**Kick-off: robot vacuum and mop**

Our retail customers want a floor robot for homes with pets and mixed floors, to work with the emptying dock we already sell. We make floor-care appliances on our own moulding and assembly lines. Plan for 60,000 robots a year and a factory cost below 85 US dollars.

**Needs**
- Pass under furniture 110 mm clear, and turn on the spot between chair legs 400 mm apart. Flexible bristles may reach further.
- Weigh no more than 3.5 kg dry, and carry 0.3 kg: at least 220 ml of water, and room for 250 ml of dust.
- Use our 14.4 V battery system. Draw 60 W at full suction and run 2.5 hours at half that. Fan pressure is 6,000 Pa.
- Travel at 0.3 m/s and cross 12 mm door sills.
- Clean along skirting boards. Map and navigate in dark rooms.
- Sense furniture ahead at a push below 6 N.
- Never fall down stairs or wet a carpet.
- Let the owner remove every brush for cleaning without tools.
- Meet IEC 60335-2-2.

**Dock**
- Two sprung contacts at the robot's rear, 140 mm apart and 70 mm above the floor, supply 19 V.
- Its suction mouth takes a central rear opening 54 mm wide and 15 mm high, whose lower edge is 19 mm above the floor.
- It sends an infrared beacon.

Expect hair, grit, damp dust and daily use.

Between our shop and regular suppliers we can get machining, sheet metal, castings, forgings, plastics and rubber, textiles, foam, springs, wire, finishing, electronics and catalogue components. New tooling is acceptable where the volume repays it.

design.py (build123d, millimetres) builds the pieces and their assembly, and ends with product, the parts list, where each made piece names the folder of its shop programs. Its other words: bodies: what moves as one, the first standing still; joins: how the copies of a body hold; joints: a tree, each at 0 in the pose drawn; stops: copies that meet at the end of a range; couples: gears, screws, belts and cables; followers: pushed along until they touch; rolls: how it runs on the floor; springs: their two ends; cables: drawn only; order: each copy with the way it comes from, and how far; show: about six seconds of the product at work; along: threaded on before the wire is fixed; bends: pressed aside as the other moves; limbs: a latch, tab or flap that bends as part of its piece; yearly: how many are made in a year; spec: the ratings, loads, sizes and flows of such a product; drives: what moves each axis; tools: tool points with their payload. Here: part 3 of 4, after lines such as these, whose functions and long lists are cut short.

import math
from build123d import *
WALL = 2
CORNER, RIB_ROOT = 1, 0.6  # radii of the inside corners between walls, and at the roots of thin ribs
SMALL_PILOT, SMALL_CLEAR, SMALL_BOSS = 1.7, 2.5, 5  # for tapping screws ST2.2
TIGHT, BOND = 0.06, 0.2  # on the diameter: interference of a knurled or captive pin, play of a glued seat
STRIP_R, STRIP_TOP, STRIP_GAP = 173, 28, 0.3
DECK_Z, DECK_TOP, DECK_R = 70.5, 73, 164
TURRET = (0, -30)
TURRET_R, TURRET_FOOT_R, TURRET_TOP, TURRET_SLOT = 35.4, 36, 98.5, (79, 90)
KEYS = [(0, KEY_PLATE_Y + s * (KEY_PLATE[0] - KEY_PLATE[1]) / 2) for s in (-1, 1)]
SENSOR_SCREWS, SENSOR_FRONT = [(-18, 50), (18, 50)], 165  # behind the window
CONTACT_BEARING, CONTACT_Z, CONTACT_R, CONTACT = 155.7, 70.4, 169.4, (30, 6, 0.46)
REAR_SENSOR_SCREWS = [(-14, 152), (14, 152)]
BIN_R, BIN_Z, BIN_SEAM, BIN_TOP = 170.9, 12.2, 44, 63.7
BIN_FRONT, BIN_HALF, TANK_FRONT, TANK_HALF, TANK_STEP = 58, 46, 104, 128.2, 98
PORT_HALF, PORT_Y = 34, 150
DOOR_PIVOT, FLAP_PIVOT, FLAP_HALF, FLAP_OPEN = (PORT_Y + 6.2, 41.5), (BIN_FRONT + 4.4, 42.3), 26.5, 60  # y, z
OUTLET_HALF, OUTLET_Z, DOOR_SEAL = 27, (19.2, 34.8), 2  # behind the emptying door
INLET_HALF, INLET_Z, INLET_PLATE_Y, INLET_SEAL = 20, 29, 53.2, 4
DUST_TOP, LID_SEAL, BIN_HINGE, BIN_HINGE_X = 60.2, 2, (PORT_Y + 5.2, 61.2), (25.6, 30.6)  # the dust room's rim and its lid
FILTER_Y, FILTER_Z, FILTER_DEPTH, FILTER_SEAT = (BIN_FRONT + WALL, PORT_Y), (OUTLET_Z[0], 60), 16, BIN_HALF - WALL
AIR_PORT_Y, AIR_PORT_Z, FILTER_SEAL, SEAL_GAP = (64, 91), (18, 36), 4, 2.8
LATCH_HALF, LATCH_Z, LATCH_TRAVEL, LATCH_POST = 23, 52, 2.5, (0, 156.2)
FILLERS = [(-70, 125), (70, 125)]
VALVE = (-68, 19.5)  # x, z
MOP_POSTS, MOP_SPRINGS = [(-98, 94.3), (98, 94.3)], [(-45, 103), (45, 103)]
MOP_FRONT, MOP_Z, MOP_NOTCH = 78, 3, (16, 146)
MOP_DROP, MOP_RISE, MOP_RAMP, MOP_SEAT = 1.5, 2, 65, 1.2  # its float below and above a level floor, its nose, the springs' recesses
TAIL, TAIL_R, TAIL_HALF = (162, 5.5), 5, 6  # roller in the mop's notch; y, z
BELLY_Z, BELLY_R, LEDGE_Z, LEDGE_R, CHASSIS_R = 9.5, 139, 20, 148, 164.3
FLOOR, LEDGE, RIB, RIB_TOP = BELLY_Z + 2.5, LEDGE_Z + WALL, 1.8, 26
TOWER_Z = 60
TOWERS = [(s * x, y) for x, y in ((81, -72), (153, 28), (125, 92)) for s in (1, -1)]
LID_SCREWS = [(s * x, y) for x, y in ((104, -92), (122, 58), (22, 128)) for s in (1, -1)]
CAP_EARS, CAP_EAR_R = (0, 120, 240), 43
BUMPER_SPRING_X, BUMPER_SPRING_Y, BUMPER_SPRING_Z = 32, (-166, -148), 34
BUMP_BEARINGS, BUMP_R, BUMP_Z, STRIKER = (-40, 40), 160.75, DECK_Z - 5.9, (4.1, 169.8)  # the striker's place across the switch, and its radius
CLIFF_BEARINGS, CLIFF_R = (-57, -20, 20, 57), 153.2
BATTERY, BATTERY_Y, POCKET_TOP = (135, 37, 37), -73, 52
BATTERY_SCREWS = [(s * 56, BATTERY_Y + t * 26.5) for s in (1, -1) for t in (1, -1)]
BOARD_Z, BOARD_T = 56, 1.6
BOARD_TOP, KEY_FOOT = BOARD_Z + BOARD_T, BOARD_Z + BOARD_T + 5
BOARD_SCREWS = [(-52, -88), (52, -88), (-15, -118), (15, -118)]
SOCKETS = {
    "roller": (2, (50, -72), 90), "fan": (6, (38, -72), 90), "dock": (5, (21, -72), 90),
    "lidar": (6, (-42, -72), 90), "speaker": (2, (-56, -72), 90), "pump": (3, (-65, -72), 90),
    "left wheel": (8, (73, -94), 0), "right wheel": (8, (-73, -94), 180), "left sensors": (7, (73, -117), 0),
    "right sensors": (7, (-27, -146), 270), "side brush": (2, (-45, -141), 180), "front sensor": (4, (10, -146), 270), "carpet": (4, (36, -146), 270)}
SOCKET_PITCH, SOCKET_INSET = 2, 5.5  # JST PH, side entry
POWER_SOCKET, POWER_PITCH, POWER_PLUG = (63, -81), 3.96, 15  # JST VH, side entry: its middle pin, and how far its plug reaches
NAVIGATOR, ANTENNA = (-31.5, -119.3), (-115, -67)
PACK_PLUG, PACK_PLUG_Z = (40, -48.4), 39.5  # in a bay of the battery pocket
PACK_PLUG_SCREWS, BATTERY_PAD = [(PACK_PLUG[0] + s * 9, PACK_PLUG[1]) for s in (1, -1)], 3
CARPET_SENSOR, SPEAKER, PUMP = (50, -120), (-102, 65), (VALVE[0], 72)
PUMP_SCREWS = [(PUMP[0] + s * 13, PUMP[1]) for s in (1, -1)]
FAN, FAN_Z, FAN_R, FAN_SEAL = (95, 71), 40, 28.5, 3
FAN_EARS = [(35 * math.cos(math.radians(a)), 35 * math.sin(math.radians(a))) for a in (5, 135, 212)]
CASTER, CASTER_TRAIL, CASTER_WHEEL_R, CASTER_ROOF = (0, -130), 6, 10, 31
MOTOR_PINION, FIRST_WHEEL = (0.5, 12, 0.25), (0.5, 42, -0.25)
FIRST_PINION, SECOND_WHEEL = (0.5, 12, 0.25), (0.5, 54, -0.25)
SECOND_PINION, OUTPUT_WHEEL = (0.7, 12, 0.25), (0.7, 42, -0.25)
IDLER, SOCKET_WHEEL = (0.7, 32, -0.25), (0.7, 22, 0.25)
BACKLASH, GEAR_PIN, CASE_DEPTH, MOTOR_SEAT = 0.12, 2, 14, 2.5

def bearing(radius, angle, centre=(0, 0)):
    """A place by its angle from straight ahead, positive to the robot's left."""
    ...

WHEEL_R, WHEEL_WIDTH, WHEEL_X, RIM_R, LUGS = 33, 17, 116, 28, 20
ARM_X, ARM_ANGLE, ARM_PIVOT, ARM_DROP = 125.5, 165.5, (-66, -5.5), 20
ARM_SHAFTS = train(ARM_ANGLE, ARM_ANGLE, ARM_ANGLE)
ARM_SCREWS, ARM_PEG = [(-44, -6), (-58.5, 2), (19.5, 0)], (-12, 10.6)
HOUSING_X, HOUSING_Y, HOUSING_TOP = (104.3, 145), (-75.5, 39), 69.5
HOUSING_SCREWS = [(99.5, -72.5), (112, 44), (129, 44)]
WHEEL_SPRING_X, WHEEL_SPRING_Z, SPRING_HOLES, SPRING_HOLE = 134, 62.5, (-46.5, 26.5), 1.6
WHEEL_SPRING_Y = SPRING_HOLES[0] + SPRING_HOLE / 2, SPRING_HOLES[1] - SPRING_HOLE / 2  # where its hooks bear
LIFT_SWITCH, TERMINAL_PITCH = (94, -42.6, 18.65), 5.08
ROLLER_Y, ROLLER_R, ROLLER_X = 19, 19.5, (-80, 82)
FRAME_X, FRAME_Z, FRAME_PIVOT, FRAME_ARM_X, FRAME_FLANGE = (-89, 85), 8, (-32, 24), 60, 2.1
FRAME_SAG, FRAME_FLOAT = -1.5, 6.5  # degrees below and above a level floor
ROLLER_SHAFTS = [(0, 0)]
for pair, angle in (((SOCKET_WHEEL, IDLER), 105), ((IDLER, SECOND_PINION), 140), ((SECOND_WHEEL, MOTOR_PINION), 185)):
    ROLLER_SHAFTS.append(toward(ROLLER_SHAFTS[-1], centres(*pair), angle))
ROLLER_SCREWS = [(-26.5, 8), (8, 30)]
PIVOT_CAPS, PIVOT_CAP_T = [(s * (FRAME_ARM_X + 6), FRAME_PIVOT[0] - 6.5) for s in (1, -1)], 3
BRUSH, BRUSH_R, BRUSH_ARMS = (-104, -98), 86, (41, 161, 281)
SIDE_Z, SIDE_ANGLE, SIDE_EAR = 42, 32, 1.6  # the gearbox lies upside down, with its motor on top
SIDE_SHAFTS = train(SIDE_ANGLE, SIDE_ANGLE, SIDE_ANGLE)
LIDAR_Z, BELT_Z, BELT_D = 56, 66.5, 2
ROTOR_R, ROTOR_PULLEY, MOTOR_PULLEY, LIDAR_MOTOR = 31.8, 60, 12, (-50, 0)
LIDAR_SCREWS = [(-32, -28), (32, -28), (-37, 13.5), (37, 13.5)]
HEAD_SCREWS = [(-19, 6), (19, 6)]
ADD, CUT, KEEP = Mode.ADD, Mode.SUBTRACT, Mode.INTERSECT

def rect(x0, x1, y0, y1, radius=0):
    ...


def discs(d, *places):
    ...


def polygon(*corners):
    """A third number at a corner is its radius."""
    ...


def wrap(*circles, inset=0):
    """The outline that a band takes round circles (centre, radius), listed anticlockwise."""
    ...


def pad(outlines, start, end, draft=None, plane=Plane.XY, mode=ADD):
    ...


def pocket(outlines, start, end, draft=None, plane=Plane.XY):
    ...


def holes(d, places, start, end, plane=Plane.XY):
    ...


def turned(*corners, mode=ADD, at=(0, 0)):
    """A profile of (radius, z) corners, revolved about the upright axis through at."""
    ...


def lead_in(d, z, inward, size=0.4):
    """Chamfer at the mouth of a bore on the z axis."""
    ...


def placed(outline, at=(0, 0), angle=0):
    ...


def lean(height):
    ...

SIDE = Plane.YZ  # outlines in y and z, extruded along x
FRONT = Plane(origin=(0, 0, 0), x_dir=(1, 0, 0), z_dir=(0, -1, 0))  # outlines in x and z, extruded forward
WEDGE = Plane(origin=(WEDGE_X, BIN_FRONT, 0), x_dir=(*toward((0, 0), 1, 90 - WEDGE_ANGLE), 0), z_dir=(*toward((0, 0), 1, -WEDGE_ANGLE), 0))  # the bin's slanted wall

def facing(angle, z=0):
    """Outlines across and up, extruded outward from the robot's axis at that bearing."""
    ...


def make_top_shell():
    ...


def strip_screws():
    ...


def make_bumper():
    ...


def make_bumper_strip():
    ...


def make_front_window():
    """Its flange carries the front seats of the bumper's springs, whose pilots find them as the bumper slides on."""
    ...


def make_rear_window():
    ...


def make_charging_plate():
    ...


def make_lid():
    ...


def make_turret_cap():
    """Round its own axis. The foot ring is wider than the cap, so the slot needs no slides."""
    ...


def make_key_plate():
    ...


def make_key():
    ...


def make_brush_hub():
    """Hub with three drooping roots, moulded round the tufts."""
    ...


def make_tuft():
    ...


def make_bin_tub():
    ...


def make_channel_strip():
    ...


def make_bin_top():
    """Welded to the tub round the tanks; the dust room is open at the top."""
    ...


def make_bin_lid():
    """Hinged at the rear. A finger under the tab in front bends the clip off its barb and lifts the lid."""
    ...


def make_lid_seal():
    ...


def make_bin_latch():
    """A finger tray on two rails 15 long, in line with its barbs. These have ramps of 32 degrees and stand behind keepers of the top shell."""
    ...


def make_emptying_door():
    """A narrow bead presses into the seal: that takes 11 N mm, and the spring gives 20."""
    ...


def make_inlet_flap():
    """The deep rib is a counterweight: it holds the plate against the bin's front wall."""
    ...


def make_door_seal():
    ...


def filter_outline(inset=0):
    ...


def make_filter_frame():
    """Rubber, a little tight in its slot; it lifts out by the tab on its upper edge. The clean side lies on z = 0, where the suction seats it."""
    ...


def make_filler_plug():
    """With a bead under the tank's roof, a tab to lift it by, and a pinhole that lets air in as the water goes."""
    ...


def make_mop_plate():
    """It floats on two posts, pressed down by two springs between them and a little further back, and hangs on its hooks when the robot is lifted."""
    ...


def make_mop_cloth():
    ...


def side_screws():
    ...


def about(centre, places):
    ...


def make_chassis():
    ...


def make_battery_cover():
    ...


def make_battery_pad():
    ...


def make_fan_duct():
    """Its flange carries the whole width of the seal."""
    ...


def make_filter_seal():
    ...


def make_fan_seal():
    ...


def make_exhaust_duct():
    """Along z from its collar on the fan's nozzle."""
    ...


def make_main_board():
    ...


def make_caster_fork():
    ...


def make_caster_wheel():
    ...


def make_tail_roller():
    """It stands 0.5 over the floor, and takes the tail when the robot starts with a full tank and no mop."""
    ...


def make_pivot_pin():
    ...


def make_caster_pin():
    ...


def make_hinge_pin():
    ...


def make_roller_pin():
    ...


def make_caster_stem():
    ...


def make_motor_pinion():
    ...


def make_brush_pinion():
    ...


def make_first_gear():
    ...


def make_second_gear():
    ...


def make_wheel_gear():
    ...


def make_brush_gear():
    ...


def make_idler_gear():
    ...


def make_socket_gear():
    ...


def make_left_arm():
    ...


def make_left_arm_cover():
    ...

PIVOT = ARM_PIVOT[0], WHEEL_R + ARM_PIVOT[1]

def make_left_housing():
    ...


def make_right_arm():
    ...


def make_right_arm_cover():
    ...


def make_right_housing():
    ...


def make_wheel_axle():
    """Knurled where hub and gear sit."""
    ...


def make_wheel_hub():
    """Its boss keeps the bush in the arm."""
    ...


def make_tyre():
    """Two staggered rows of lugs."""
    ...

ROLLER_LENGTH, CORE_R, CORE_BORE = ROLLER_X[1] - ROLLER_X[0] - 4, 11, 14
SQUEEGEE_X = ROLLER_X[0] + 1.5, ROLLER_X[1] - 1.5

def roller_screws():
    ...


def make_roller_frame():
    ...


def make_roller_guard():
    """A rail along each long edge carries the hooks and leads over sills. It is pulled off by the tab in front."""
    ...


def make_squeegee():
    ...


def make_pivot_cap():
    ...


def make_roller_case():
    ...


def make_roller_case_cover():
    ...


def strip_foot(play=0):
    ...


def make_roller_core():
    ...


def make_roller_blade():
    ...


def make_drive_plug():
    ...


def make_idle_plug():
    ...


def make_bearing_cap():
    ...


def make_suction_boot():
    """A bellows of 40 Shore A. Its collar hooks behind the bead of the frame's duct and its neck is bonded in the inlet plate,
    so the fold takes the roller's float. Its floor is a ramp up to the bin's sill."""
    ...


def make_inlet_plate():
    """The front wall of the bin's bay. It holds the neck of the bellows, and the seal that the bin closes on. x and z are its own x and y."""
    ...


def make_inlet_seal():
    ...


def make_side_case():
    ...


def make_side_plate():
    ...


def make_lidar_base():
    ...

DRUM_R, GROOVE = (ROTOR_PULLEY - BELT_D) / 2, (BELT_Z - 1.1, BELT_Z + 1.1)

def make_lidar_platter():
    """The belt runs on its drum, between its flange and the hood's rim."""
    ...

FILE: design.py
def make_lidar_hood():
    grip, top = DRUM_R + BOND / 2, TURRET_TOP - 4
    with BuildPart() as hood:
        turned((grip, GROOVE[1]), (ROTOR_R, GROOVE[1]), (ROTOR_R - 0.3, top, CORNER + WALL), (0, top), (0, top - WALL),
               (grip - 0.25, top - WALL, CORNER), (grip, GROOVE[1] + 3))
    return hood.part


PULLEY_R, PULLEY_HALF, PULLEY_BORE = MOTOR_PULLEY / 2 + 0.8, 2.5, 1.95


def make_lidar_pulley():
    with BuildPart() as pulley:
        pad(discs(2 * PULLEY_R) - discs(PULLEY_BORE), -PULLEY_HALF, PULLEY_HALF, 0)
        with BuildSketch(FRONT):
            with Locations((MOTOR_PULLEY / 2, 0)):
                Circle(BELT_D / 2)
                Rectangle(2, BELT_D, align=(Align.MIN, Align.CENTER))
        revolve(axis=Axis.Z, mode=CUT)
    return pulley.part

# Coil springs: wire, outside diameter, active coils, free length, fitted length
WHEEL_SPRING = (0.8, 6.2, 44, 47, WHEEL_SPRING_Y[1] - WHEEL_SPRING_Y[0])  # inside its hooks; 14.7 N, which is 7.8 N at the wheel
BUMPER_SPRING = (0.45, 6, 10, 22, BUMPER_SPRING_Y[1] - BUMPER_SPRING_Y[0])
LATCH_SPRING = (0.45, 6.2, 3, 10, LATCH_Z - BIN_SEAM - WALL)
MOP_SPRING = (0.6, 12, 2, 11, BELLY_Z + MOP_SEAT - MOP_Z - WALL)  # 2 N each


def coil(sizes):
    wire, outer, *_, fitted = sizes
    with BuildPart() as spring:
        pad(discs(outer) - discs(outer - 2 * wire), 0, fitted, 0)
    return spring.part


def make_wheel_spring():
    return coil(WHEEL_SPRING)


def make_bumper_spring():
    return coil(BUMPER_SPRING)


def make_mop_spring():
    return coil(MOP_SPRING)


def make_latch_spring():
    return coil(LATCH_SPRING)


# Bought parts, to their catalogue sizes


def rod(d, z0, z1, lead=0.2, bore=0, mouth=0):
    r, b = d / 2, bore / 2
    with BuildPart() as part:
        turned((b, z0), (r - lead, z0), (r, z0 + lead), (r, z1 - lead), (r - lead, z1), (b, z1))
        for z, inward in ((z0, 1), (z1, -1)) if mouth else ():
            lead_in(bore, z, inward, mouth)
    return part.part


def screw(d, length, head, high, point):
    """Pan head with a cross recess."""
    tip = [(0.1 * d, -length), (d / 2, 0.8 * d - length)] if point else [(0.38 * d, -length), (d / 2, 0.12 * d - length)]
    with BuildPart() as part:
        turned((0, -length), *tip, (d / 2, 0), (head / 2, 0), (head / 2, 0.55 * high), (0.32 * head, high), (0, high))
        pocket(rect(-0.25 * head, 0.25 * head, -0.05 * head, 0.05 * head) + rect(-0.05 * head, 0.05 * head, -0.25 * head, 0.25 * head), high, 0.45 * high)
    return part.part


def make_wheel_bush():
    with BuildPart() as bush:
        turned((3.3, 0), (4.7, 0), (5, 0.3), (5, 5.7), (4.7, 6), (3.3, 6), (3, 5.7), (3, 0.3))
    return bush.part


def make_o_ring():
    with BuildPart() as ring:
        Torus(1.95, 0.35)
    return ring.part


def make_tank_valve():
    """Cross-slit valve in a grommet for a hole of 7 in a wall of 2."""
    with BuildPart() as valve:
        turned((2, -1), (4.6, -1), (4.6, 0), (3.75, 0), (3.75, 2), (4.4, 2), (4.4, 2.5), (2.4, 3.8), (2.2, 5), (1.3, 5), (1.3, 0))
    return valve.part


def make_pack_plug():
    """Panel socket with the pack's keyed plug in it; its flange lies on z = 0."""
    with BuildPart() as socket:
        pad(rect(-5, 5, -2.5, 2.5, 0.5), -15.5, 4.5, 0)
        pad(rect(-11.5, 11.5, -2.8, 2.8, 2), 0, 1.6)
        holes(SMALL_CLEAR, [(x - PACK_PLUG[0], 0) for x, _ in PACK_PLUG_SCREWS], 0, 2)
    return socket.part


def motor(d, length, boss, pitch, thread, shaft, tabs):
    """The can's front lies on z = 0, its screws along y."""
    r, high = d / 2, boss / 5
    with BuildPart() as can:
        turned((0, high), (boss / 2, high), (boss / 2, 0), (r, 0, 0.9), (r, 3 - length), (r - 0.5, 3 - length),
               (r - 0.5, -length), (boss / 2, -length), (boss / 2, -length - 1.5), (0, -length - 1.5))
        pad([rect(-1.3, 1.3, s * 0.33 * d - 0.2, s * 0.33 * d + 0.2) for s in (1, -1)], -length, -length - tabs, 0)  # terminals
        holes(shaft + 0.04, [(0, 0)], high, -length - 1.5)
        holes(thread, [(0, -pitch / 2), (0, pitch / 2)], 0, -3)
    return can.part


WHEEL_MOTOR, ROLLER_MOTOR = (27.7, 32.6, 10, 16, 2.5, 2.3, 2.5), (27.7, 37.8, 10, 16, 2.5, 2.3, 5)  # sizes 365 and 385
BRUSH_MOTOR, SCAN_MOTOR = (24.4, 18, 6, 17, 2, 2, 2.5), (24.4, 12.3, 6, 17, 2, 2, 2.5)  # sizes 320 and 300


def make_encoder_board():
    with BuildPart() as board:
        pad(discs(25) - discs(5), -2.5, -3.7)
        pad([placed(rect(8, 11, -2, 2), angle=a) for a in (135, 225)], -3.7, -6.5)  # Hall sensors
    return board.part


def make_switch_case():
    """Microswitch 12.8 x 6.5 x 5.8, broad side on z = 0, origin between its holes."""
    with BuildPart() as case:
        pad(rect(-6.4, 6.4, -1.5, 4.8, 0.4) + rect(-6.4, -4, 0, 5, 0.4), 0, 5.8, 0)
        pad([rect(x - 0.25, x + 0.25, -5, -1.5) for x in (-TERMINAL_PITCH, 0, TERMINAL_PITCH)], 2.3, 3.5)
        holes(2, [(-3.25, 0), (3.25, 0)], 0, 5.8)
        holes(1.3, [SWITCH_HINGE[:2]], 1.2, 4.6)
    return case.part


SWITCH_HINGE, SWITCH_LIFT, SWITCH_SWING = (-5.4, 5.3, 2.9), 16.5, 18.5  # it operates with its tip 6.8 +- 1.5 over the holes: the tip rests at 9.1 and is pressed to 5.2


def make_switch_lever():
    with BuildPart() as lever:
        pad(placed(discs(1.2) + rect(0, 12.8, -0.15, 0.15), SWITCH_HINGE[:2], SWITCH_LIFT), 1.3, 4.5, 0)
    return lever.part


def make_key_switch():
    with BuildPart() as switch:
        pad(rect(-3, 3, -3, 3), 0, 3.5, 0)
        pad([rect(s * 3, s * 4.5, y - 0.35, y + 0.35) for s in (1, -1) for y in (-2.25, 2.25)], 0, 0.3)
        holes(3.6, [(0, 0)], 3.5, 1.2)
    return switch.part


def make_socket(ways):
    """Side-entry header with its keyed plug; the mouth points to +x, from the board's edge at x = 0."""
    half = SOCKET_PITCH * (ways - 1) / 2 + 1.95
    with BuildPart() as socket:
        pad(rect(-SOCKET_INSET - 1.35, 0.75, -half, half), 0, 4.8, 0)
        pad(rect(0.75, 2.6, 0.3 - half, half - 0.3), 0.5, 4.3, 0)
        pocket(rect(-2.5, 0.75, 1.5 - half, half - 1.5), 4.8, 4.3)
    return socket.part


def make_power_socket():
    """Side-entry header with its keyed, latching plug; the origin is its middle pin, and the mouth points to +y."""
    half = POWER_PITCH + 1.95
    with BuildPart() as socket:
        pad(rect(-half, half, -1, POWER_PLUG - 6), 0, 8.5, 0)
        pad(rect(0.3 - half, half - 0.3, POWER_PLUG - 6, POWER_PLUG), 0.8, 7.6, 0)
    return socket.part


def make_antenna():
    with BuildPart() as foil:
        pad(rect(-15, 15, -4, 4, 1), 0, 0.4)
    return foil.part


def make_battery():
    """Eight 18650 cells and their protection board in a shrink sleeve."""
    length, width, high = BATTERY
    with BuildPart() as pack:
        cells = discs(width / 2 + 0.02, *((s * (width / 4 - 0.01), high / 2 + t * (high / 4 - 0.01)) for s in (1, -1) for t in (1, -1)))
        pad(cells + rect(1.5 - width / 2, width / 2 - 1.5, 9, high - 9) + rect(-9, 9, 0, high), -length / 2, length / 2, 0, SIDE)
    return pack.part


def make_blower():
    """Volute with inlet below, nozzle toward +x, and the motor with its driver on top."""
    with BuildPart() as blower:
        pad(discs(2 * FAN_R), 0, 18, 0)
        pad(rect(-FAN_R, 18 - FAN_R, 0, 18, 1), 0, 32, 0, SIDE)
        pad([wrap((p, 4.5), ((p[0] * 0.7, p[1] * 0.7), 4.5)) for p in FAN_EARS], 1.4, 3)
        pad(discs(30), 18, 25, 5)
        pad(rect(-17, 17, -13, 13, 3), 25, 26.5)
        holes(2 * FAN_R - 3.2, [(0, 0)], 2.1, 16.4)
        pocket(rect(1.6 - FAN_R, 16.4 - FAN_R, 2.1, 16.4), 0, 32, 0, SIDE)
        holes(24, [(0, 0)], 0, 3)
        holes(3.05, [(0, 0)], 16, 24)
        holes(5, FAN_EARS, 0, 4)
    return blower.part


def make_impeller():
    with BuildPart() as impeller:
        turned((0, 9), (2, 9), (5, 14.5), (23, 14.5), (23, 15.7), (1.5, 15.7), (1.5, 23.8), (0, 23.8))
        blade = (discs(33, (12, -12)) - discs(31, (12, -12))) & rect(9, 24, -3, 8) & discs(46)
        pad([placed(blade, angle=a) for a in range(0, 360, 40)], 14.5, 2.6, 0)
    return impeller.part


def make_fan_mount():
    with BuildPart() as mount:
        turned((1.55, 0), (3.6, 0), (3.6, 1.4), (2.5, 1.4), (2.5, 3), (3.6, 3), (3.6, 4.2), (1.55, 4.2))
    return mount.part


def make_pump():
    """Diaphragm pump lying along y; its inlet spigot enters the tank's valve, its outlet points up."""
    axis, reach = VALVE[1] + 3.5, TANK_FRONT + 5 - PUMP[1]
    with BuildPart() as pump:
        pad(discs(15.5, (0, axis)), 16, -8, 0, FRONT)
        pad(rect(-9, 9, axis - 9, axis + 9, 3), -8, -25, 0, FRONT)
        pad(discs(3, (0, VALVE[1])), -25, -reach, 0, FRONT)
        pad(discs(3, (0, 14)), axis + 9, axis + 14, 0)
        pad(rect(-16.5, 16.5, -3.5, 3.5, 3), FLOOR + 6, FLOOR + 7.5)
        holes(1.6, [(0, VALVE[1])], -22, -reach, FRONT)
        holes(1.6, [(0, 14)], axis + 6, axis + 14)
        holes(SMALL_CLEAR, [(x - PUMP[0], 0) for x, _ in PUMP_SCREWS], FLOOR, FLOOR + 8)
    return pump.part


def make_speaker():
    with BuildPart() as speaker:
        turned((0, 1.4), (4, 1.8), (12, 0.4), (12, 0), (14, 0), (14, 1.2), (11, 3.2), (6.75, 3.2), (6.75, 5), (0, 5))
    return speaker.part


def make_cliff_sensor():
    with BuildPart() as sensor:
        pad(rect(-4.9, 4.9, -2.4, 2.4, 1), -2, 0)
        pad(rect(-6, 6, -3.4, 3.4, 1), 0, 11, 2)
        holes(3, [(-2.4, 0), (2.4, 0)], -2, -1)
    return sensor.part


def make_carpet_sensor():
    with BuildPart() as sensor:
        turned((0, 0), (6.6, 0), (6.95, 0.4), (6.95, 5), (8.5, 5), (8.5, 6.5), (6, 6.5), (6, 12), (0, 12))
    return sensor.part


def make_front_sensor():
    with BuildPart() as sensor:
        pad(rect(-23, 23, 43, 57, 2), SENSOR_FRONT - 1.6, SENSOR_FRONT, plane=FRONT)
        pad(discs(5, (-10, 50), (0, 50), (10, 50)), SENSOR_FRONT, SENSOR_FRONT + 4.5, 6, FRONT)
        pad(rect(-11, -3, 46.5, 50.5), SENSOR_FRONT - 1.6, SENSOR_FRONT - 6.5, 0, FRONT)  # socket, with its keyed plug
        holes(SMALL_CLEAR, SENSOR_SCREWS, SENSOR_FRONT - 2, SENSOR_FRONT, FRONT)
    return sensor.part


def make_rear_sensor():
    with BuildPart() as sensor:
        pad(rect(-10.5, 10.5, 152.5, 163, 1), DECK_Z, DECK_Z - 5.6, 0)
        pad(discs(4, (-5, DECK_Z - 2.8), (5, DECK_Z - 2.8)), -163, -166, 10, FRONT)
        pad(rect(-17.5, 17.5, 148.5, 156, 3), DECK_Z, DECK_Z - WALL)
        holes(SMALL_CLEAR, REAR_SENSOR_SCREWS, DECK_Z, DECK_Z - WALL)
    return sensor.part


def make_ranging_head():
    """Laser and image sensor on their board."""
    with BuildPart() as head:
        pad(rect(-22.5, 22.5, -13, 10, 3), 72, 73.6)
        pad(rect(-15, 15, -12, 8, 2), 73.6, 90.5, 2)
        pad([discs(7, (-10, 84.5)), discs(11, (8, 84.5))], 10, 22, 0, FRONT)
        holes(SMALL_CLEAR, HEAD_SCREWS, 72, 74)
    return head.part


def make_lidar_link():
    with BuildPart() as link:
        turned((0, -1.2), (19.8, -1.2), (19.8, 0), (9, 0), (9, 9), (6, 9), (6, 0), (2, 0), (1.5, 6), (0, 6))
    return link.part


def make_lidar_coil():
    """The link's rotating half, in the platter's bore."""
    with BuildPart() as receiver:
        turned((6, 63.8), (10.3, 63.8), (10.3, GROOVE[0]), (13, GROOVE[0]), (13, GROOVE[0] + 1.2), (6, GROOVE[0] + 1.2))
    return receiver.part


def make_belt():
    run = ((0, 0), ROTOR_PULLEY / 2), (LIDAR_MOTOR, MOTOR_PULLEY / 2)
    path = wrap(*run).wire()
    with BuildPart() as belt:
        with BuildSketch(Plane(origin=path @ 0, z_dir=path % 0)):
            Circle(BELT_D / 2)
        sweep(path=path)
    return belt.part


def make_bristle_row():
    root, tip = CORE_R + 0.4, ROLLER_R - 0.1
    with BuildPart() as row:
        pad(strip_foot(), 0, ROLLER_LENGTH, 0)
        pad([polygon((root, z - 1.2), (root, z + 1.2), (tip, z + 2.4), (tip, z - 2.4)) for z in range(4, ROLLER_LENGTH, 6)], -0.9, 0.9, 0, FRONT)
    return row.part


def make_filter():
    """36 pleats, 280 cm2 of paper, in a card rim."""
    box, deep, flanks = filter_outline(1.6).bounding_box(), FILTER_DEPTH - 0.8, 72
    folds = [(box.min.X + 0.5 + k * (box.size.X - 1) / flanks, 1.7 if k % 2 else deep - 3.2) for k in range(flanks + 1)]
    with BuildPart() as element:
        pad(polygon(*folds, *((u, v + 3) for u, v in folds[::-1])), box.min.Y + 0.3, box.max.Y - 0.3, 0, FRONT)
        pad(filter_outline(1.55) - filter_outline(2.3), 1.4, deep, 0)
    return element.part


def make_filter_mesh():
    """Keeps hair and crumbs out of the pleats."""
    with BuildPart() as mesh:
        pad(filter_outline(1.55), FILTER_DEPTH - 0.8, FILTER_DEPTH - 0.4)
    return mesh.part


DOOR_SPRING_LEGS = ((31.2, 0, 2), (0, 8, 0.2)), ((24.3, 1.95, -0.4), (0, -2.25, -9.75))  # root and run


def make_door_spring():
    """Torsion spring on the door's pivot: one leg under the bin's top, one on the door."""
    with BuildPart() as spring:
        pad(discs(4.6) - discs(3.4), 23.95, 31.55, 0, SIDE)
        add([Solid.make_cylinder(0.29, Vector(run).length, Plane(origin=root, z_dir=run)) for root, run in DOOR_SPRING_LEGS])
    return spring.part


# Places
def at(point, z=0, angle=0):
    return Location((*point, z), (0, 0, angle))


def case_axes(x, y, z, side=1):
    """A gear case whose shafts lie along x, its z pointing outward."""
    return Plane(origin=(side * x, y, z), x_dir=(0, 1, 0), z_dir=(side, 0, 0)).location


def meshed(shafts, pairs, first=0):
    """Places in a gear case, each gear turned so that its teeth stand in the gaps of the one before."""
    turns = [first]
    for a, b, (wheel, mate) in zip(shafts, shafts[1:], pairs):
        way = math.degrees(math.atan2(b[1] - a[1], b[0] - a[0]))
        turns.append(way + 180 - (0.5 - (way - turns[-1]) * wheel[1] / 360) * 360 / mate[1])
    return [at(shaft, 0, turn) for shaft, turn in zip(shafts, turns)]


def handed(places, side):
    return [(x, side * y) for x, y in places]


def point(place, x=0, y=0, z=0):
    return [round(v, 3) for v in (place * Location((x, y, z))).position]


SIDES = {"left": 1, "right": -1}
FLIP, UPRIGHT = Location((0, 0, 0), (180, 0, 0)), Location()
STAGES = [(OUTPUT_WHEEL, SECOND_PINION), (SECOND_WHEEL, FIRST_PINION), (FIRST_WHEEL, MOTOR_PINION)]
ROLLER_STAGES = [(SOCKET_WHEEL, IDLER), (IDLER, SECOND_PINION), (SECOND_WHEEL, MOTOR_PINION)]
ARMS = {s: case_axes(ARM_X, 0, WHEEL_R, s) for s in (1, -1)}
ROLLER_CASE, SIDE_CASE = case_axes(FRAME_X[1], ROLLER_Y, ROLLER_R), at(BRUSH, SIDE_Z) * FLIP
ARM_GEARS = {s: [ARMS[s] * p for p in meshed(handed(ARM_SHAFTS, s), STAGES)] for s in (1, -1)}
ROLLER_GEARS = [ROLLER_CASE * p for p in meshed(ROLLER_SHAFTS, ROLLER_STAGES)]
SIDE_GEARS = [SIDE_CASE * p for p in meshed(SIDE_SHAFTS, STAGES, -BRUSH_ARMS[0])]
WHEEL_MOTORS = [ARMS[s] * at(handed(ARM_SHAFTS, s)[3], 0, s * ARM_ANGLE) for s in (1, -1)]
ROLLER_DRIVE, BRUSH_DRIVE = ROLLER_CASE * at(ROLLER_SHAFTS[3], 0, 185), SIDE_CASE * at(SIDE_SHAFTS[3], 0, SIDE_ANGLE)
LIDAR = at(TURRET)
SCAN_DRIVE = LIDAR * at(LIDAR_MOTOR, LIDAR_Z)
WHEELS = [case_axes(WHEEL_X, 0, WHEEL_R, s) for s in (1, -1)]
CORE = case_axes(ROLLER_X[0] + 2, ROLLER_Y, ROLLER_R)
STRIPS = [CORE * at((0, 0), 0, a) for a in range(0, 360, 60)]
CASTER_AXLE = case_axes(0, CASTER[1] + CASTER_TRAIL, CASTER_WHEEL_R)
LIFT_SWITCHES = [Plane(origin=(s * LIFT_SWITCH[0], LIFT_SWITCH[1] + s * 2.9, LIFT_SWITCH[2]), x_dir=(s, 0, 0), z_dir=(0, -s, 0)).location for s in (1, -1)]
SWITCHES = LIFT_SWITCHES + [at(bearing(BUMP_R, BUMP_BEARINGS[0]), BUMP_Z + 5.8, BUMP_BEARINGS[0]) * FLIP, at(bearing(BUMP_R, BUMP_BEARINGS[1]), BUMP_Z, BUMP_BEARINGS[1] + 180)]
FLAPS = [Location((0, *pivot)) for pivot in (DOOR_PIVOT, FLAP_PIVOT)]
FILTER = case_axes(FILTER_SEAT, sum(FILTER_Y) / 2, sum(FILTER_Z) / 2) * FLIP
CONTACTS = [facing(s * CONTACT_BEARING, CONTACT_Z).offset(CONTACT_R).location for s in (1, -1)]
REARWARD = Location((0, 0, 0), (-90, 0, 0))  # turns z to the robot's y
FLANGE_SEAT = lambda z: FRAME_X[1] - FRAME_FLANGE + lean(z - 22)

BIG_SCREWS = {
    "left housing": [at(p, LEDGE + WALL) for p in HOUSING_SCREWS],
    "right housing": [at((-x, y), LEDGE + WALL) for x, y in HOUSING_SCREWS],
    "pivot caps": [at(p, FRAME_PIVOT[1] + 2.4 + PIVOT_CAP_T) for p in PIVOT_CAPS],
    "side gearbox": [at(p, SIDE_Z - CASE_DEPTH + SIDE_EAR) for p in side_screws()],
    "top": [at(p, TOWER_Z - WALL) * FLIP for p in TOWERS]}
SMALL_SCREWS = {
    "left arm": [ARMS[1] * at(p, CASE_DEPTH + 1) for p in ARM_SCREWS],
    "right arm": [ARMS[-1] * at(p, CASE_DEPTH + 1) for p in handed(ARM_SCREWS, -1)],
    "roller cover": [ROLLER_CASE * at(p, CASE_DEPTH + 1) for p in ROLLER_SCREWS],
    "roller case": [case_axes(FLANGE_SEAT(z), y, z) * FLIP for y, z in roller_screws()],
    "brush": [at(BRUSH, 9.5) * FLIP],
    "ranging head": [LIDAR * at(p, 73.6) for p in HEAD_SCREWS],
    "lidar": [LIDAR * at(p, LIDAR_Z + WALL) for p in LIDAR_SCREWS],
    "board": [at(p, BOARD_TOP) for p in BOARD_SCREWS],
    "pump": [at(p, FLOOR + 7.5) for p in PUMP_SCREWS],
    "lid": [at(p, DECK_Z - 2.5) * FLIP for p in LID_SCREWS],
    "cap": [at(bearing(CAP_EAR_R, a, TURRET), DECK_Z - WALL) * FLIP for a in CAP_EARS],
    "front sensor": [Location((x, 1.6 - SENSOR_FRONT, z)) * REARWARD for x, z in SENSOR_SCREWS],
    "rear sensor": [at(p, DECK_Z - WALL) * FLIP for p in REAR_SENSOR_SCREWS],
    "strip": [at(p, STRIP_TOP - 1.5) * FLIP for p in strip_screws()],
    "battery": [at(p, BELLY_Z + 1.2) * FLIP for p in BATTERY_SCREWS],
    "pack plug": [at(p, PACK_PLUG_Z + 1.6) for p in PACK_PLUG_SCREWS],
    "latch": [at(LATCH_POST, LATCH_Z + 5.5)]}
FAN_SCREWS = [at(p, FAN_Z + 4.2) for p in about(FAN, FAN_EARS)]
MOTOR_SCREWS = [m * at((0, s * 8), MOTOR_SEAT) for m in (*WHEEL_MOTORS, ROLLER_DRIVE) for s in (1, -1)]
FINE_SCREWS = [m * at((0, s * 8.5), WALL) for m in (BRUSH_DRIVE, SCAN_DRIVE) for s in (1, -1)]
GEAR_PINS = [p * at((0, 0), 1) for gears in (ARM_GEARS[1], ARM_GEARS[-1], ROLLER_GEARS, SIDE_GEARS) for p in gears[1:3]]


def socket_places(ways):
    return [at(place, BOARD_TOP, way) for n, place, way in SOCKETS.values() if n == ways]


def copies(piece, places):
    return [place * piece for place in places]


if __name__ == "__main__":
    assembly = Compound(children=[
        Location() * make_chassis(),  # Chassis-1
        Location() * make_top_shell(),  # Top shell-1
        Location() * make_lid(),  # Lid-1
        LIDAR * make_turret_cap(),  # Turret cap-1
        Location() * make_key_plate(),  # Key plate-1
        *copies(make_key(), [at(p) for p in KEYS]),  # Key
        Location() * make_rear_window(),  # Rear window-1
        Location() * make_rear_sensor(),  # Rear sensor-1
        *copies(make_charging_plate(), CONTACTS),  # Charging plate
        Location() * make_bumper(),  # Bumper-1
        Location() * make_bumper_strip(),  # Bumper strip-1
        Location() * make_front_window(),  # Front window-1
        Location() * make_front_sensor(),  # Front sensor-1
        *copies(make_bumper_spring(), [Location((s * BUMPER_SPRING_X, BUMPER_SPRING_Y[0], BUMPER_SPRING_Z)) * REARWARD for s in (1, -1)]),  # Bumper spring
        *copies(make_switch_case(), SWITCHES),  # Switch
        *copies(make_switch_lever(), SWITCHES),  # Switch lever
        Location() * make_left_housing(),  # Left housing-1
        Location() * make_right_housing(),  # Right housing-1
        ARMS[1] * make_left_arm(),  # Left arm-1
        ARMS[-1] * make_right_arm(),  # Right arm-1
        ARMS[1] * make_left_arm_cover(),  # Left arm cover-1
        ARMS[-1] * make_right_arm_cover(),  # Right arm cover-1
        *copies(make_pivot_pin(), [case_axes(HOUSING_X[0] + 0.35, *PIVOT, s) for s in (1, -1)]),  # Pivot pin
        *copies(make_wheel_spring(), [Location((s * WHEEL_SPRING_X, WHEEL_SPRING_Y[0], WHEEL_SPRING_Z)) * REARWARD for s in (1, -1)]),  # Wheel spring
        *copies(motor(*WHEEL_MOTOR), WHEEL_MOTORS),  # Wheel motor
        *copies(rod(2.3, -WHEEL_MOTOR[1] - 7, 10), WHEEL_MOTORS),  # Wheel motor shaft
        *copies(make_encoder_board(), [m * at((0, 0), -WHEEL_MOTOR[1]) for m in WHEEL_MOTORS]),  # Encoder board
        *copies(rod(14, -7, -4.2, bore=2.35), [m * at((0, 0), -WHEEL_MOTOR[1]) for m in WHEEL_MOTORS]),  # Encoder magnet
        *copies(make_motor_pinion(), [ARM_GEARS[1][3], ARM_GEARS[-1][3], ROLLER_GEARS[3]]),  # Motor pinion
        *copies(make_first_gear(), [ARM_GEARS[1][2], ARM_GEARS[-1][2], SIDE_GEARS[2]]),  # First gear
        *copies(make_second_gear(), [ARM_GEARS[1][1], ARM_GEARS[-1][1], SIDE_GEARS[1], ROLLER_GEARS[2] * at((0, 0), 16) * FLIP]),  # Second gear
        *copies(make_wheel_gear(), [ARM_GEARS[1][0], ARM_GEARS[-1][0]]),  # Wheel gear
        *copies(rod(GEAR_PIN, 0, 14), GEAR_PINS),  # Gear pin
        *copies(make_wheel_bush(), [arm * FLIP for arm in ARMS.values()]),  # Wheel bush
        *copies(make_wheel_axle(), ARMS.values()),  # Wheel axle
        *copies(make_wheel_hub(), WHEELS),  # Wheel hub
        *copies(make_tyre(), WHEELS),  # Tyre
        at(CASTER) * make_caster_fork(),  # Caster fork-1
        at(CASTER, CASTER_ROOF - 9) * make_caster_stem(),  # Caster stem-1
        at(CASTER, CASTER_ROOF + 13.5) * make_o_ring(),  # Caster ring-1
        CASTER_AXLE * make_caster_wheel(),  # Caster wheel-1
        *copies(make_caster_pin(), [axle * at((0, 0), -10) for axle in (CASTER_AXLE, case_axes(0, *TAIL))]),  # Caster pin
        case_axes(0, *TAIL) * make_tail_roller(),  # Tail roller-1
        Location() * make_roller_frame(),  # Roller frame-1
        Location() * make_roller_guard(),  # Roller guard-1
        *copies(make_pivot_cap(), [at(p, FRAME_PIVOT[1] + 2.4) for p in PIVOT_CAPS]),  # Pivot cap
        case_axes(SQUEEGEE_X[0], ROLLER_Y, 0) * make_squeegee(),  # Squeegee-1
        Location() * make_suction_boot(),  # Suction boot-1
        FRONT.offset(-INLET_PLATE_Y - WALL).location * make_inlet_plate(),  # Inlet plate-1
        FRONT.offset(-INLET_PLATE_Y - WALL - INLET_SEAL).location * make_inlet_seal(),  # Inlet seal-1
        ROLLER_CASE * make_roller_case(),  # Roller case-1
        ROLLER_CASE * make_roller_case_cover(),  # Roller case cover-1
        ROLLER_DRIVE * motor(*ROLLER_MOTOR),  # Roller motor-1
        ROLLER_DRIVE * rod(2.3, -ROLLER_MOTOR[1] - 1.5, 12),  # Roller motor shaft-1
        ROLLER_GEARS[1] * make_idler_gear(),  # Idler gear-1
        ROLLER_GEARS[0] * make_socket_gear(),  # Socket gear-1
        CORE * make_roller_core(),  # Roller core-1
        *copies(make_roller_blade(), STRIPS[::2]),  # Roller blade
        *copies(make_bristle_row(), STRIPS[1::2]),  # Bristle row
        CORE * at((0, 0), ROLLER_LENGTH) * make_drive_plug(),  # Drive plug-1
        CORE * FLIP * make_idle_plug(),  # Idle plug-1
        CORE * FLIP * at((0, 0), -6) * make_roller_pin(),  # Roller pin-1
        CORE * FLIP * at((0, 0), 2.3) * make_bearing_cap(),  # Bearing cap-1
        SIDE_CASE * make_side_case(),  # Side case-1
        SIDE_CASE * make_side_plate(),  # Side plate-1
        BRUSH_DRIVE * motor(*BRUSH_MOTOR),  # Brush motor-1
        BRUSH_DRIVE * rod(2, -BRUSH_MOTOR[1] - 1.5, 9),  # Brush motor shaft-1
        SIDE_GEARS[3] * make_brush_pinion(),  # Brush pinion-1
        SIDE_GEARS[0] * make_brush_gear(),  # Brush gear-1
        at(BRUSH, 0, BRUSH_ARMS[0]) * make_brush_hub(),  # Brush hub-1
        *copies(make_tuft(), [at(BRUSH, 0, a) for a in BRUSH_ARMS]),  # Tuft
        LIDAR * make_lidar_base(),  # Lidar base-1
        at(TURRET, LIDAR_Z) * rod(37, 0, 7, 0.3, 29.4),  # Lidar bearing outer-1
        at(TURRET, LIDAR_Z) * rod(28.8, 0, 7, 0.1, 25, 0.3),  # Lidar bearing inner-1
        LIDAR * make_lidar_platter(),  # Lidar platter-1
        LIDAR * make_ranging_head(),  # Ranging head-1
        LIDAR * make_lidar_hood(),  # Lidar hood-1
        at(TURRET, LIDAR_Z - WALL) * make_lidar_link(),  # Lidar link-1
        LIDAR * make_lidar_coil(),  # Lidar coil-1
        SCAN_DRIVE * motor(*SCAN_MOTOR),  # Lidar motor-1
        SCAN_DRIVE * rod(2, -SCAN_MOTOR[1] - 1.5, 13),  # Lidar motor shaft-1
        LIDAR * at(LIDAR_MOTOR, BELT_Z) * make_lidar_pulley(),  # Lidar pulley-1
        at(TURRET, BELT_Z) * make_belt(),  # Lidar belt-1
        Location() * make_fan_duct(),  # Fan duct-1
        WEDGE.offset(SEAL_GAP - FILTER_SEAL).location * make_filter_seal(),  # Filter seal-1
        at(FAN, FAN_Z - 2) * make_fan_seal(),  # Fan seal-1
        at(FAN, FAN_Z) * make_blower(),  # Blower-1
        at(FAN, FAN_Z) * make_impeller(),  # Impeller-1
        *copies(make_fan_mount(), [at(p, FAN_Z) for p in about(FAN, FAN_EARS)]),  # Fan mount
        case_axes(FAN[0] + 29, FAN[1] - FAN_R + 9, FAN_Z + 9) * make_exhaust_duct(),  # Exhaust duct-1
        at((0, BATTERY_Y), FLOOR + 0.98) * make_battery(),  # Battery-1
        at((0, BATTERY_Y), FLOOR - 1) * make_battery_pad(),  # Battery pad-1
        at(PACK_PLUG, PACK_PLUG_Z) * make_pack_plug(),  # Pack plug-1
        Location() * make_battery_cover(),  # Battery cover-1
        at((0, 0), BOARD_Z) * make_main_board(),  # Main board-1
        *copies(make_socket(2), socket_places(2)),  # Socket 2 way
        *copies(make_socket(3), socket_places(3)),  # Socket 3 way
        *copies(make_socket(4), socket_places(4)),  # Socket 4 way
        *copies(make_socket(5), socket_places(5)),  # Socket 5 way
        *copies(make_socket(6), socket_places(6)),  # Socket 6 way
        *copies(make_socket(7), socket_places(7)),  # Socket 7 way
        *copies(make_socket(8), socket_places(8)),  # Socket 8 way

        at(POWER_SOCKET, BOARD_TOP) * make_power_socket(),  # Power socket-1
        at(ANTENNA, HOUSING_TOP) * make_antenna(),  # Antenna-1
        *copies(make_key_switch(), [at(p, BOARD_TOP) for p in KEYS]),  # Key switch
        *copies(rod(3.5, 1.5, KEY_FOOT - BOARD_TOP), [at(p, BOARD_TOP) for p in KEYS]),  # Key plunger
        *copies(make_cliff_sensor(), [at(bearing(CLIFF_R, a), LEDGE, a) for a in CLIFF_BEARINGS]),  # Cliff sensor
        at(CARPET_SENSOR, BELLY_Z) * make_carpet_sensor(),  # Carpet sensor-1
        at(SPEAKER, FLOOR + 1) * make_speaker(),  # Loudspeaker-1
        at(PUMP) * make_pump(),  # Pump-1
        Location() * make_bin_tub(),  # Bin tub-1
        Location() * make_bin_top(),  # Bin top-1
        at((0, 0), BIN_Z) * make_channel_strip(),  # Channel strip-1
        Location() * make_bin_lid(),  # Bin lid-1
        at((0, 0), BIN_TOP - WALL - LID_SEAL) * make_lid_seal(),  # Lid seal-1
        *copies(make_hinge_pin(), [case_axes(LATCH_HALF + 0.4, *BIN_HINGE, s) for s in (1, -1)]),  # Hinge pin
        Location() * make_bin_latch(),  # Bin latch-1
        at(LATCH_POST, BIN_SEAM + WALL) * make_latch_spring(),  # Latch spring-1
        at(LATCH_POST, LATCH_Z + 5) * rod(6, 0, 0.5, 0.05, 2.7),  # Latch washer-1
        FLAPS[0] * make_emptying_door(),  # Emptying door-1
        FLAPS[1] * make_inlet_flap(),  # Inlet flap-1
        FRONT.offset(-PORT_Y - WALL - DOOR_SEAL - 0.1).location * make_door_seal(),  # Door seal-1
        FLAPS[0] * make_door_spring(),  # Door spring-1
        FILTER * make_filter_frame(),  # Filter frame-1
        FILTER * make_filter(),  # Filter-1
        FILTER * make_filter_mesh(),  # Filter mesh-1
        *copies(make_filler_plug(), [at(p, BIN_TOP) for p in FILLERS]),  # Filler plug
        Location((VALVE[0], TANK_FRONT + 0.25, VALVE[1])) * REARWARD * make_tank_valve(),  # Tank valve-1
        Location() * make_mop_plate(),  # Mop plate-1
        Location() * make_mop_cloth(),  # Mop cloth-1
        *copies(make_mop_spring(), [at(p, MOP_Z + WALL) for p in MOP_SPRINGS]),  # Mop spring
        *copies(screw(2.9, 9.5, 5.5, 2.4, True), sum(BIG_SCREWS.values(), [])),  # Screw
        *copies(screw(2.9, 13, 5.5, 2.4, True), FAN_SCREWS),  # Long screw
        *copies(screw(2.2, 6.5, 4.2, 1.8, True), sum(SMALL_SCREWS.values(), [])),  # Small screw
        *copies(screw(2.5, 5, 5, 2.1, False), MOTOR_SCREWS),  # Motor screw
        *copies(screw(2, 4, 4, 1.6, False), FINE_SCREWS),  # Fine screw
    ])


def made(name, material, finish, **more):
    return {name: {"folder": name.lower().replace(" ", "_"), "material": material, "finish": finish, **more}}


def bought(name, what, material=None, finish=None, grams=None, **more):
    return {name: {k: v for k, v in {"bought": what, "material": material, "finish": finish, "grams": grams, **more}.items() if v is not None}}


def bought_motor(name, what, sizes, grams):
    pitch, d = sizes[3:5]
    threads = [{"male": False, "d": d, "pitch": {2: 0.4, 2.5: 0.45}[d], "from": [0, s * pitch / 2, 0], "to": [0, s * pitch / 2, -3]} for s in (1, -1)]
    return bought(name, what, "steel", "zinc steel", grams, threads=threads) | bought(name + " shaft", what, "steel", "steel")


def named(piece, *numbers):
    return [f"{piece}-{n}" for n in numbers]


def screws(group):
    """Names of the screws of one fastening."""
    piece, table = ("Screw", BIG_SCREWS) if group in BIG_SCREWS else ("Small screw", SMALL_SCREWS)
    first = sum(len(table[g]) for g in list(table)[:list(table).index(group)]) + 1
    return named(piece, *range(first, first + len(table[group])))


def hinge(name, on, place, axis, **more):
    return {"name": name, "type": "hinge", "on": on, "moves": name, "at": list(place), "axis": list(axis), **more}


def slide(name, on, place, axis, travel, start=0, **more):
    return {"name": name, "type": "slide", "on": on, "moves": name, "at": list(place), "axis": list(axis), "range": [start, travel], **more}


def geared(joints, gears, stages):
    """Couples from the driven joint back to its motor."""
    return [{"follows": b, "drive": a, "ratio": -wheel[1] / mate[1], "between": [mate_copy, wheel_copy]}
            for a, b, wheel_copy, mate_copy, (wheel, mate) in zip(joints, joints[1:], gears, gears[1:], stages)]


def put(names, way=None, travel=30, **more):
    return {"put": [names] if isinstance(names, str) else list(names), **({"from": list(way), "travel": travel} if way else {}), **more}


def group(name, *steps):
    return {"group": name, "steps": list(steps)}


UP, DOWN, LEFT, RIGHT, AHEAD, BEHIND = (0, 0, 1), (0, 0, -1), (1, 0, 0), (-1, 0, 0), (0, -1, 0), (0, 1, 0)
WHITE, DARK, GEAR, COPPER, SMOKE = "#f4f4f4 plastic", "#3a3c40 plastic", "#ece8dc plastic", "#c9a08e paint", "clear #8fb8c8"
SOCKET_COPIES = {name: f"Socket {n} way-{[k for k in SOCKETS if SOCKETS[k][0] == n].index(name) + 1}" for name, (n, *_) in SOCKETS.items()}

PIECES = [
    made("Chassis", "ABS", "#d9dadc plastic"), made("Top shell", "PC-ABS", WHITE), made("Lid", "ABS", WHITE), made("Turret cap", "PC-ABS", WHITE),
    made("Key plate", "ABS", COPPER), made("Key", "ABS", COPPER), made("Rear window", "PC", "black plastic"), made("Front window", "PC", "black plastic"),
    made("Charging plate", "brass C260", "nickel", set=True), made("Bumper", "PC-ABS", WHITE), made("Bumper strip", "ABS", "#b4b4b6 plastic"),
    *(made(f"{side} {piece}", "ABS", "#8d9096 plastic") for side in ("Left", "Right") for piece in ("housing", "arm")),
    *(made(name, "PA6-GF30", DARK) for name in ("Left arm cover", "Right arm cover", "Roller case", "Roller case cover", "Side case", "Side plate")),
    *(made(f"{name} gear", "acetal (POM)", GEAR) for name in ("First", "Second", "Wheel", "Brush", "Idler", "Socket")),
    *(made(name, "acetal (POM)", GEAR) for name in ("Motor pinion", "Brush pinion", "Bearing cap", "Lidar pulley")),
    made("Wheel axle", "free-cutting steel 11SMnPb30", "zinc steel"),
    *(made(name, "cold-heading steel C10C", "zinc steel") for name in ("Caster stem", "Caster pin", "Pivot pin", "Roller pin", "Hinge pin")),
    made("Wheel hub", "ABS", "#8d9096 plastic"), made("Tyre", "TPE", "black rubber"),
    made("Caster fork", "ABS", "#8d9096 plastic"), made("Caster wheel", "PA6", "black plastic"), made("Tail roller", "PA6", "black plastic"),
    *(made(name, "spring steel", "steel") for name in ("Wheel spring", "Bumper spring")),
    *(made(name, "stainless steel 304", "stainless steel") for name in ("Latch spring", "Mop spring")),
    made("Roller frame", "PA6-GF30", DARK), made("Pivot cap", "ABS", DARK),
    made("Roller guard", "ABS", "#8d9096 plastic"), *(made(name, "rubber NBR", "black rubber") for name in ("Suction boot", "Squeegee")),
    *(made(name, "ABS", DARK) for name in ("Lidar base", "Lidar platter", "Fan duct", "Exhaust duct", "Inlet plate")),
    *(made(name, "ABS", "#8d9096 plastic") for name in ("Roller core", "Drive plug", "Idle plug")), made("Roller blade", "rubber NBR", "#d0562c rubber"),
    made("Brush hub", "TPE", "black plastic"), made("Lidar hood", "PC", "#17171c plastic"), made("Battery cover", "ABS", "#d9dadc plastic"),
    *(made(name, "foam", "black") for name in ("Inlet seal", "Filter seal", "Fan seal", "Door seal", "Lid seal", "Battery pad")), made("Main board", "FR4", "green"),
    *(made(name, "ABS", SMOKE) for name in ("Bin tub", "Bin top", "Bin lid", "Channel strip")),  # the clear grade, MABS
    made("Bin latch", "ABS", "#b4b4b6 plastic"), *(made(name, "ABS", "#26262a plastic") for name in ("Emptying door", "Inlet flap")),
    made("Filter frame", "rubber NBR", "grey rubber"), made("Filler plug", "silicone", "grey rubber"),
    made("Mop plate", "ABS", "#d9dadc plastic"), made("Mop cloth", "felt", "#9fdcf5 fabric"),
    bought_motor("Wheel motor", "brushed DC motor RS-365 with knurled shaft and rear shaft, 12 V 5 W, 8500 rpm", WHEEL_MOTOR, 62),
    bought_motor("Roller motor", "brushed DC motor RS-385 with knurled shaft, 12 V 7 W, 9500 rpm", ROLLER_MOTOR, 75),
    bought_motor("Brush motor", "brushed DC motor RK-320 with knurled shaft, 12 V 1 W, 10000 rpm", BRUSH_MOTOR, 28),
    bought_motor("Lidar motor", "brushed DC motor RF-300 with long knurled shaft, 6 V 0.3 W, 5000 rpm", SCAN_MOTOR, 21),
    bought("Encoder board", "two-channel Hall encoder board for 365 motors, 3.3 V", "FR4", "green", 2),
    bought("Encoder magnet", "ferrite encoder disc 14 x 2.8, 14 poles", "ferrite", "black", 2),  # 7 pairs: sensors 90 degrees apart are in quadrature
    *(bought(name, "brushless vacuum motor with centrifugal fan, driver and sleeved rubber mounts, 14.4 V 40 W, 40000 rpm, 6000 Pa", *rest)
      for name, *rest in (("Blower", "PBT-GF30", "#e4e4e0 plastic", 130), ("Impeller", "PBT-GF30", "black plastic", 14),
                          ("Fan mount", "rubber", "black rubber", 0.2))),
    bought("Switch", "lever microswitch D2F type, 30 V 0.1 A", "pbt", "black plastic", 0.5),
    bought("Switch lever", "lever microswitch D2F type, 30 V 0.1 A", "stainless steel 301", "stainless steel", 0.1),
    bought("Key switch", "sealed SMD tact switch, 6 mm square, 5 high, 1.6 N", "pbt", "black plastic", 0.2),
    bought("Key plunger", "sealed SMD tact switch, 6 mm square, 5 high, 1.6 N", "pbt", "black plastic", 0.05),
    *(bought(f"Socket {n} way", f"JST PH side-entry header with keyed plug, {n} way, 2 A a pin", "PA6", "#efe9d8 plastic", 0.15 * n) for n in range(2, 9)),
    bought("Power socket", "JST VH side-entry header with keyed plug, 3 way, 10 A a pin", "PA6", "#efe9d8 plastic", 2),
    bought("Antenna", "self-adhesive Wi-Fi antenna module 30 x 8 with U.FL lead", "PET", "black plastic", 0.5),
    bought("Battery", "lithium-ion battery pack 4S2P 18650, 14.4 V 6.4 Ah, with protection board and thermistor", "PVC", "#1f6fd0 plastic", 420),
    bought("Pack plug", "panel socket with keyed latching plug, 3 way, pitch 3, 8.5 A a pin", "PA6", "black plastic", 2),
    bought("Tank valve", "silicone cross-slit valve in a grommet, for a 3 mm spigot", "silicone", "grey rubber", 0.2),
    bought("Ranging head", "laser triangulation ranging module, 785 nm class 1, 5 V", "PC", "black plastic", 28),
    bought("Lidar link", "inductive power and optical data link module with index sensor, 5 V", "FR4", "green", 8),
    bought("Lidar coil", "receiver coil with rectifier for the inductive link, 5 V", "FR4", "green", 3),
    bought("Front sensor", "infrared obstacle sensor module, 3.3 V", "FR4", "green", 4),
    bought("Rear sensor", "infrared beacon sensor module, 3.3 V", "PC", "black plastic", 2),
    bought("Cliff sensor", "infrared reflective cliff sensor, 3.3 V", "PC", "black plastic", 1.5),
    bought("Carpet sensor", "ultrasonic carpet sensor module 14 mm, 3.3 V", "PBT", "black plastic", 4),
    bought("Loudspeaker", "sealed mylar loudspeaker 28 mm, 8 ohm 1 W", "steel", "zinc steel", 5.5),
    bought("Pump", "micro diaphragm water pump, 5 V 1 W", "PBT", "#e4e4e0 plastic", 24),
    bought("Filter", "pleated fine dust filter element 87 x 38 x 14", "paper", "white", 7),
    bought("Filter mesh", "nylon filter mesh, 0.3 mm openings, 87 x 38", "PA6", "#c8c8c8 fabric", 0.4),
    bought("Tuft", "nylon bristle tuft", "PA6", "#9a9a9c plastic", 0.3, flexible=True),
    bought("Bristle row", "nylon strip brush with T-back, 4 x 11 x 158", "PA6", "black plastic", 2),
    bought("Lidar belt", "round drive belt 2 mm, 60 Shore A, endless, 212 long", "rubber", "black rubber", 0.8),
    bought("Door spring", "torsion spring 0.6 x 4.6, 11 coils, wound up by 130 degrees as fitted", "stainless steel 304", "stainless steel", 0.1, flexible=True),
    bought("Wheel bush", "sintered bronze bush 6 x 10 x 6", "sintered bronze", "bronze", 2),
    bought("Latch washer", "ISO7089 M2.5"),
    bought("Lidar bearing outer", "BEARING 6805"), bought("Lidar bearing inner", "BEARING 6805"), bought("Caster ring", "ORING 3.2x0.7"),
    bought("Gear pin", "ISO2338 2x14"), bought("Screw", "TAPPING 2.9x9.5"), bought("Long screw", "TAPPING 2.9x13"), bought("Small screw", "TAPPING 2.2x6.5"),
    bought("Motor screw", "ISO7045 M2.5x5"), bought("Fine screw", "ISO7045 M2x4")]  # these two with a locking patch

bodies, joints, joins, couples, stops, followers, springs, drives, order = {"chassis": ["Chassis-1"]}, [], [], [], [], [], [], [], []

# Wheel modules
for n, (side, s) in enumerate(SIDES.items(), 1):
    arm, cover, housing = (f"{side.title()} {piece}-1" for piece in ("arm", "arm cover", "housing"))
    one = lambda *pieces: [f"{piece}-{n}" for piece in pieces]
    pins, motor_screws_ = named("Gear pin", 2 * n - 1, 2 * n), named("Motor screw", 2 * n - 1, 2 * n)
    chain, out, inward = [f"{side} {name}" for name in ("wheel", "second gear", "first gear", "motor")], (s, 0, 0), (-s, 0, 0)
    bodies[f"{side} arm"] = [arm, cover, *one("Wheel motor", "Encoder board", "Wheel bush"), *pins, *motor_screws_, *screws(f"{side} arm")]
    bodies |= dict(zip(chain, (one("Wheel axle", "Wheel gear", "Wheel hub", "Tyre"), one("Second gear"), one("First gear"),
                               one("Wheel motor shaft", "Motor pinion", "Encoder magnet"))))
    joints += [hinge(f"{side} arm", "chassis", (s * ARM_X, *PIVOT), RIGHT, range=[0, ARM_DROP], lifted=True),
               *(hinge(name, f"{side} arm", point(p), LEFT) for name, p in zip(chain, ARM_GEARS[s]))]
    couples += geared(chain, one("Wheel gear", "Second gear", "First gear", "Motor pinion"), STAGES)
    stops += [{"joint": f"{side} arm", "at": 0, "between": [cover, housing]}, {"joint": f"{side} arm", "at": ARM_DROP, "between": [cover, "Chassis-1"]}]
    springs += [{"copy": f"Wheel spring-{n}", "from": [f"{side} arm", [s * WHEEL_SPRING_X, WHEEL_SPRING_Y[0], WHEEL_SPRING_Z]],
                 "to": ["chassis", [s * WHEEL_SPRING_X, WHEEL_SPRING_Y[1], WHEEL_SPRING_Z]]}]
    drives += [{"joint": chain[0], "by": one("Wheel motor", "Wheel motor shaft"), "rated": 0.27, "peak": 0.68, "speed": 600}]  # 55 to 1; peak at the current limit
    joins += [[*one("Wheel bush"), arm, "press"], [*one("Pivot pin"), housing, "press"], *([pin, arm, "press"] for pin in pins),
              [*one("Tyre", "Wheel hub"), "overmould"], [*one("Encoder board", "Wheel motor"), "solder"], [*one("Encoder magnet", "Wheel motor shaft"), "glue"],
              *([*one(a, b), "press"] for a, b in (("Wheel gear", "Wheel axle"), ("Wheel hub", "Wheel axle"), ("Motor pinion", "Wheel motor shaft")))]
    order += [group(f"{side} motor", put(one("Wheel motor", "Wheel motor shaft")), put(one("Encoder board"), inward),
                    put(one("Encoder magnet"), inward), put(one("Motor pinion"), out)),
              group(f"{side} axle", put(one("Wheel axle")), put(one("Wheel gear"), out)),
              group(f"{side} wheel", put(one("Wheel hub")), put(one("Tyre"), in_place="poured")),  # injected over the hub
              group(f"{side} gearbox", put(arm), put(one("Wheel bush"), inward), put(pins, out),
                    put(f"@{side} motor", inward), put(motor_screws_, out), put(f"@{side} axle", out, 40),
                    put(one("First gear"), out), put(one("Second gear"), out), put(cover, out), put(screws(f"{side} arm"), out), put(f"@{side} wheel", inward)),
              group(f"{side} module", put(f"@{side} gearbox"), put(housing, UP, 60), put(one("Pivot pin"), out, 50), put(one("Wheel spring"), UP))]

# Roller unit
chain = ["roller", "roller idler", "roller second gear", "roller motor"]
strips = named("Roller blade", 1, 2, 3) + named("Bristle row", 1, 2, 3)
bodies["roller frame"] = ["Roller frame-1", "Roller guard-1", "Squeegee-1", "Roller case-1", "Roller case cover-1", "Roller motor-1", "Bearing cap-1",
                          *named("Gear pin", 5, 6), *named("Motor screw", 5, 6), *screws("roller cover"), *screws("roller case")]
bodies |= dict(zip(chain, (["Roller core-1", "Drive plug-1", "Idle plug-1", "Roller pin-1", "Socket gear-1", *strips],
                           ["Idler gear-1"], ["Second gear-4"], ["Roller motor shaft-1", "Motor pinion-3"])))
joints += [hinge("roller frame", "chassis", (0, *FRAME_PIVOT), LEFT, range=[FRAME_SAG, FRAME_FLOAT], holds_by="load", lifted=True),  # it rides on the floor
           *(hinge(name, "roller frame", point(p), LEFT) for name, p in zip(chain, ROLLER_GEARS))]
couples += geared(chain, ["Socket gear-1", "Idler gear-1", "Second gear-4", "Motor pinion-3"], ROLLER_STAGES)
stops += [{"joint": "roller frame", "at": angle, "between": ["Roller frame-1", "Chassis-1"]} for angle in (FRAME_SAG, FRAME_FLOAT)]
drives += [{"joint": "roller", "by": ["Roller motor-1", "Roller motor shaft-1"], "rated": 0.055, "peak": 0.14, "speed": 6600}]  # 8.25 to 1
joins += [*([c, "Roller core-1", "glue"] for c in ("Drive plug-1", "Idle plug-1")),
          ["Roller pin-1", "Idle plug-1", "press"], ["Motor pinion-3", "Roller motor shaft-1", "press"],
          *([pin, "Roller case-1", "press"] for pin in named("Gear pin", 5, 6)),
          ["Roller guard-1", "Roller frame-1", "snap"], ["Squeegee-1", "Roller guard-1", "glue"],
          *([c, "Inlet plate-1", "glue"] for c in ("Suction boot-1", "Inlet seal-1", "Chassis-1"))]
order += [group("roller motor", put(["Roller motor-1", "Roller motor shaft-1"]), put("Motor pinion-3", LEFT)),
          group("roller gearbox", put("Roller case-1"), put(named("Gear pin", 5, 6), LEFT), put("@roller motor", RIGHT),
                put(named("Motor screw", 5, 6), LEFT), put("Socket gear-1", LEFT),
                put("Second gear-4", LEFT), put("Idler gear-1", LEFT), put("Roller case cover-1", LEFT), put(screws("roller cover"), LEFT)),
          group("bellows", put("Inlet plate-1"), put("Suction boot-1", AHEAD), put("Inlet seal-1", BEHIND)), group("guard", put("Roller guard-1"), put("Squeegee-1", AHEAD, 10)),
          group("roller unit", put("Roller frame-1"), put("@roller gearbox", LEFT, 60), put(screws("roller case"), RIGHT, 190), put("@bellows", BEHIND)),
          group("roller", put("Roller core-1"), put(strips, LEFT, 170), put("Drive plug-1", LEFT),
                put("Idle plug-1", RIGHT), put("Bearing cap-1", RIGHT), put("Roller pin-1", RIGHT))]

# Side brush
chain, tufts = ["side brush", "brush second gear", "brush first gear", "brush motor"], named("Tuft", 1, 2, 3)
bodies |= dict(zip(chain, (["Brush gear-1", "Brush hub-1", *tufts, *screws("brush")], ["Second gear-3"],
                           ["First gear-3"], ["Brush motor shaft-1", "Brush pinion-1"])))
joints += [hinge(name, "chassis", point(p, z=8), UP) for name, p in zip(chain, SIDE_GEARS)]
couples += geared(chain, ["Brush gear-1", "Second gear-3", "First gear-3", "Brush pinion-1"], STAGES)
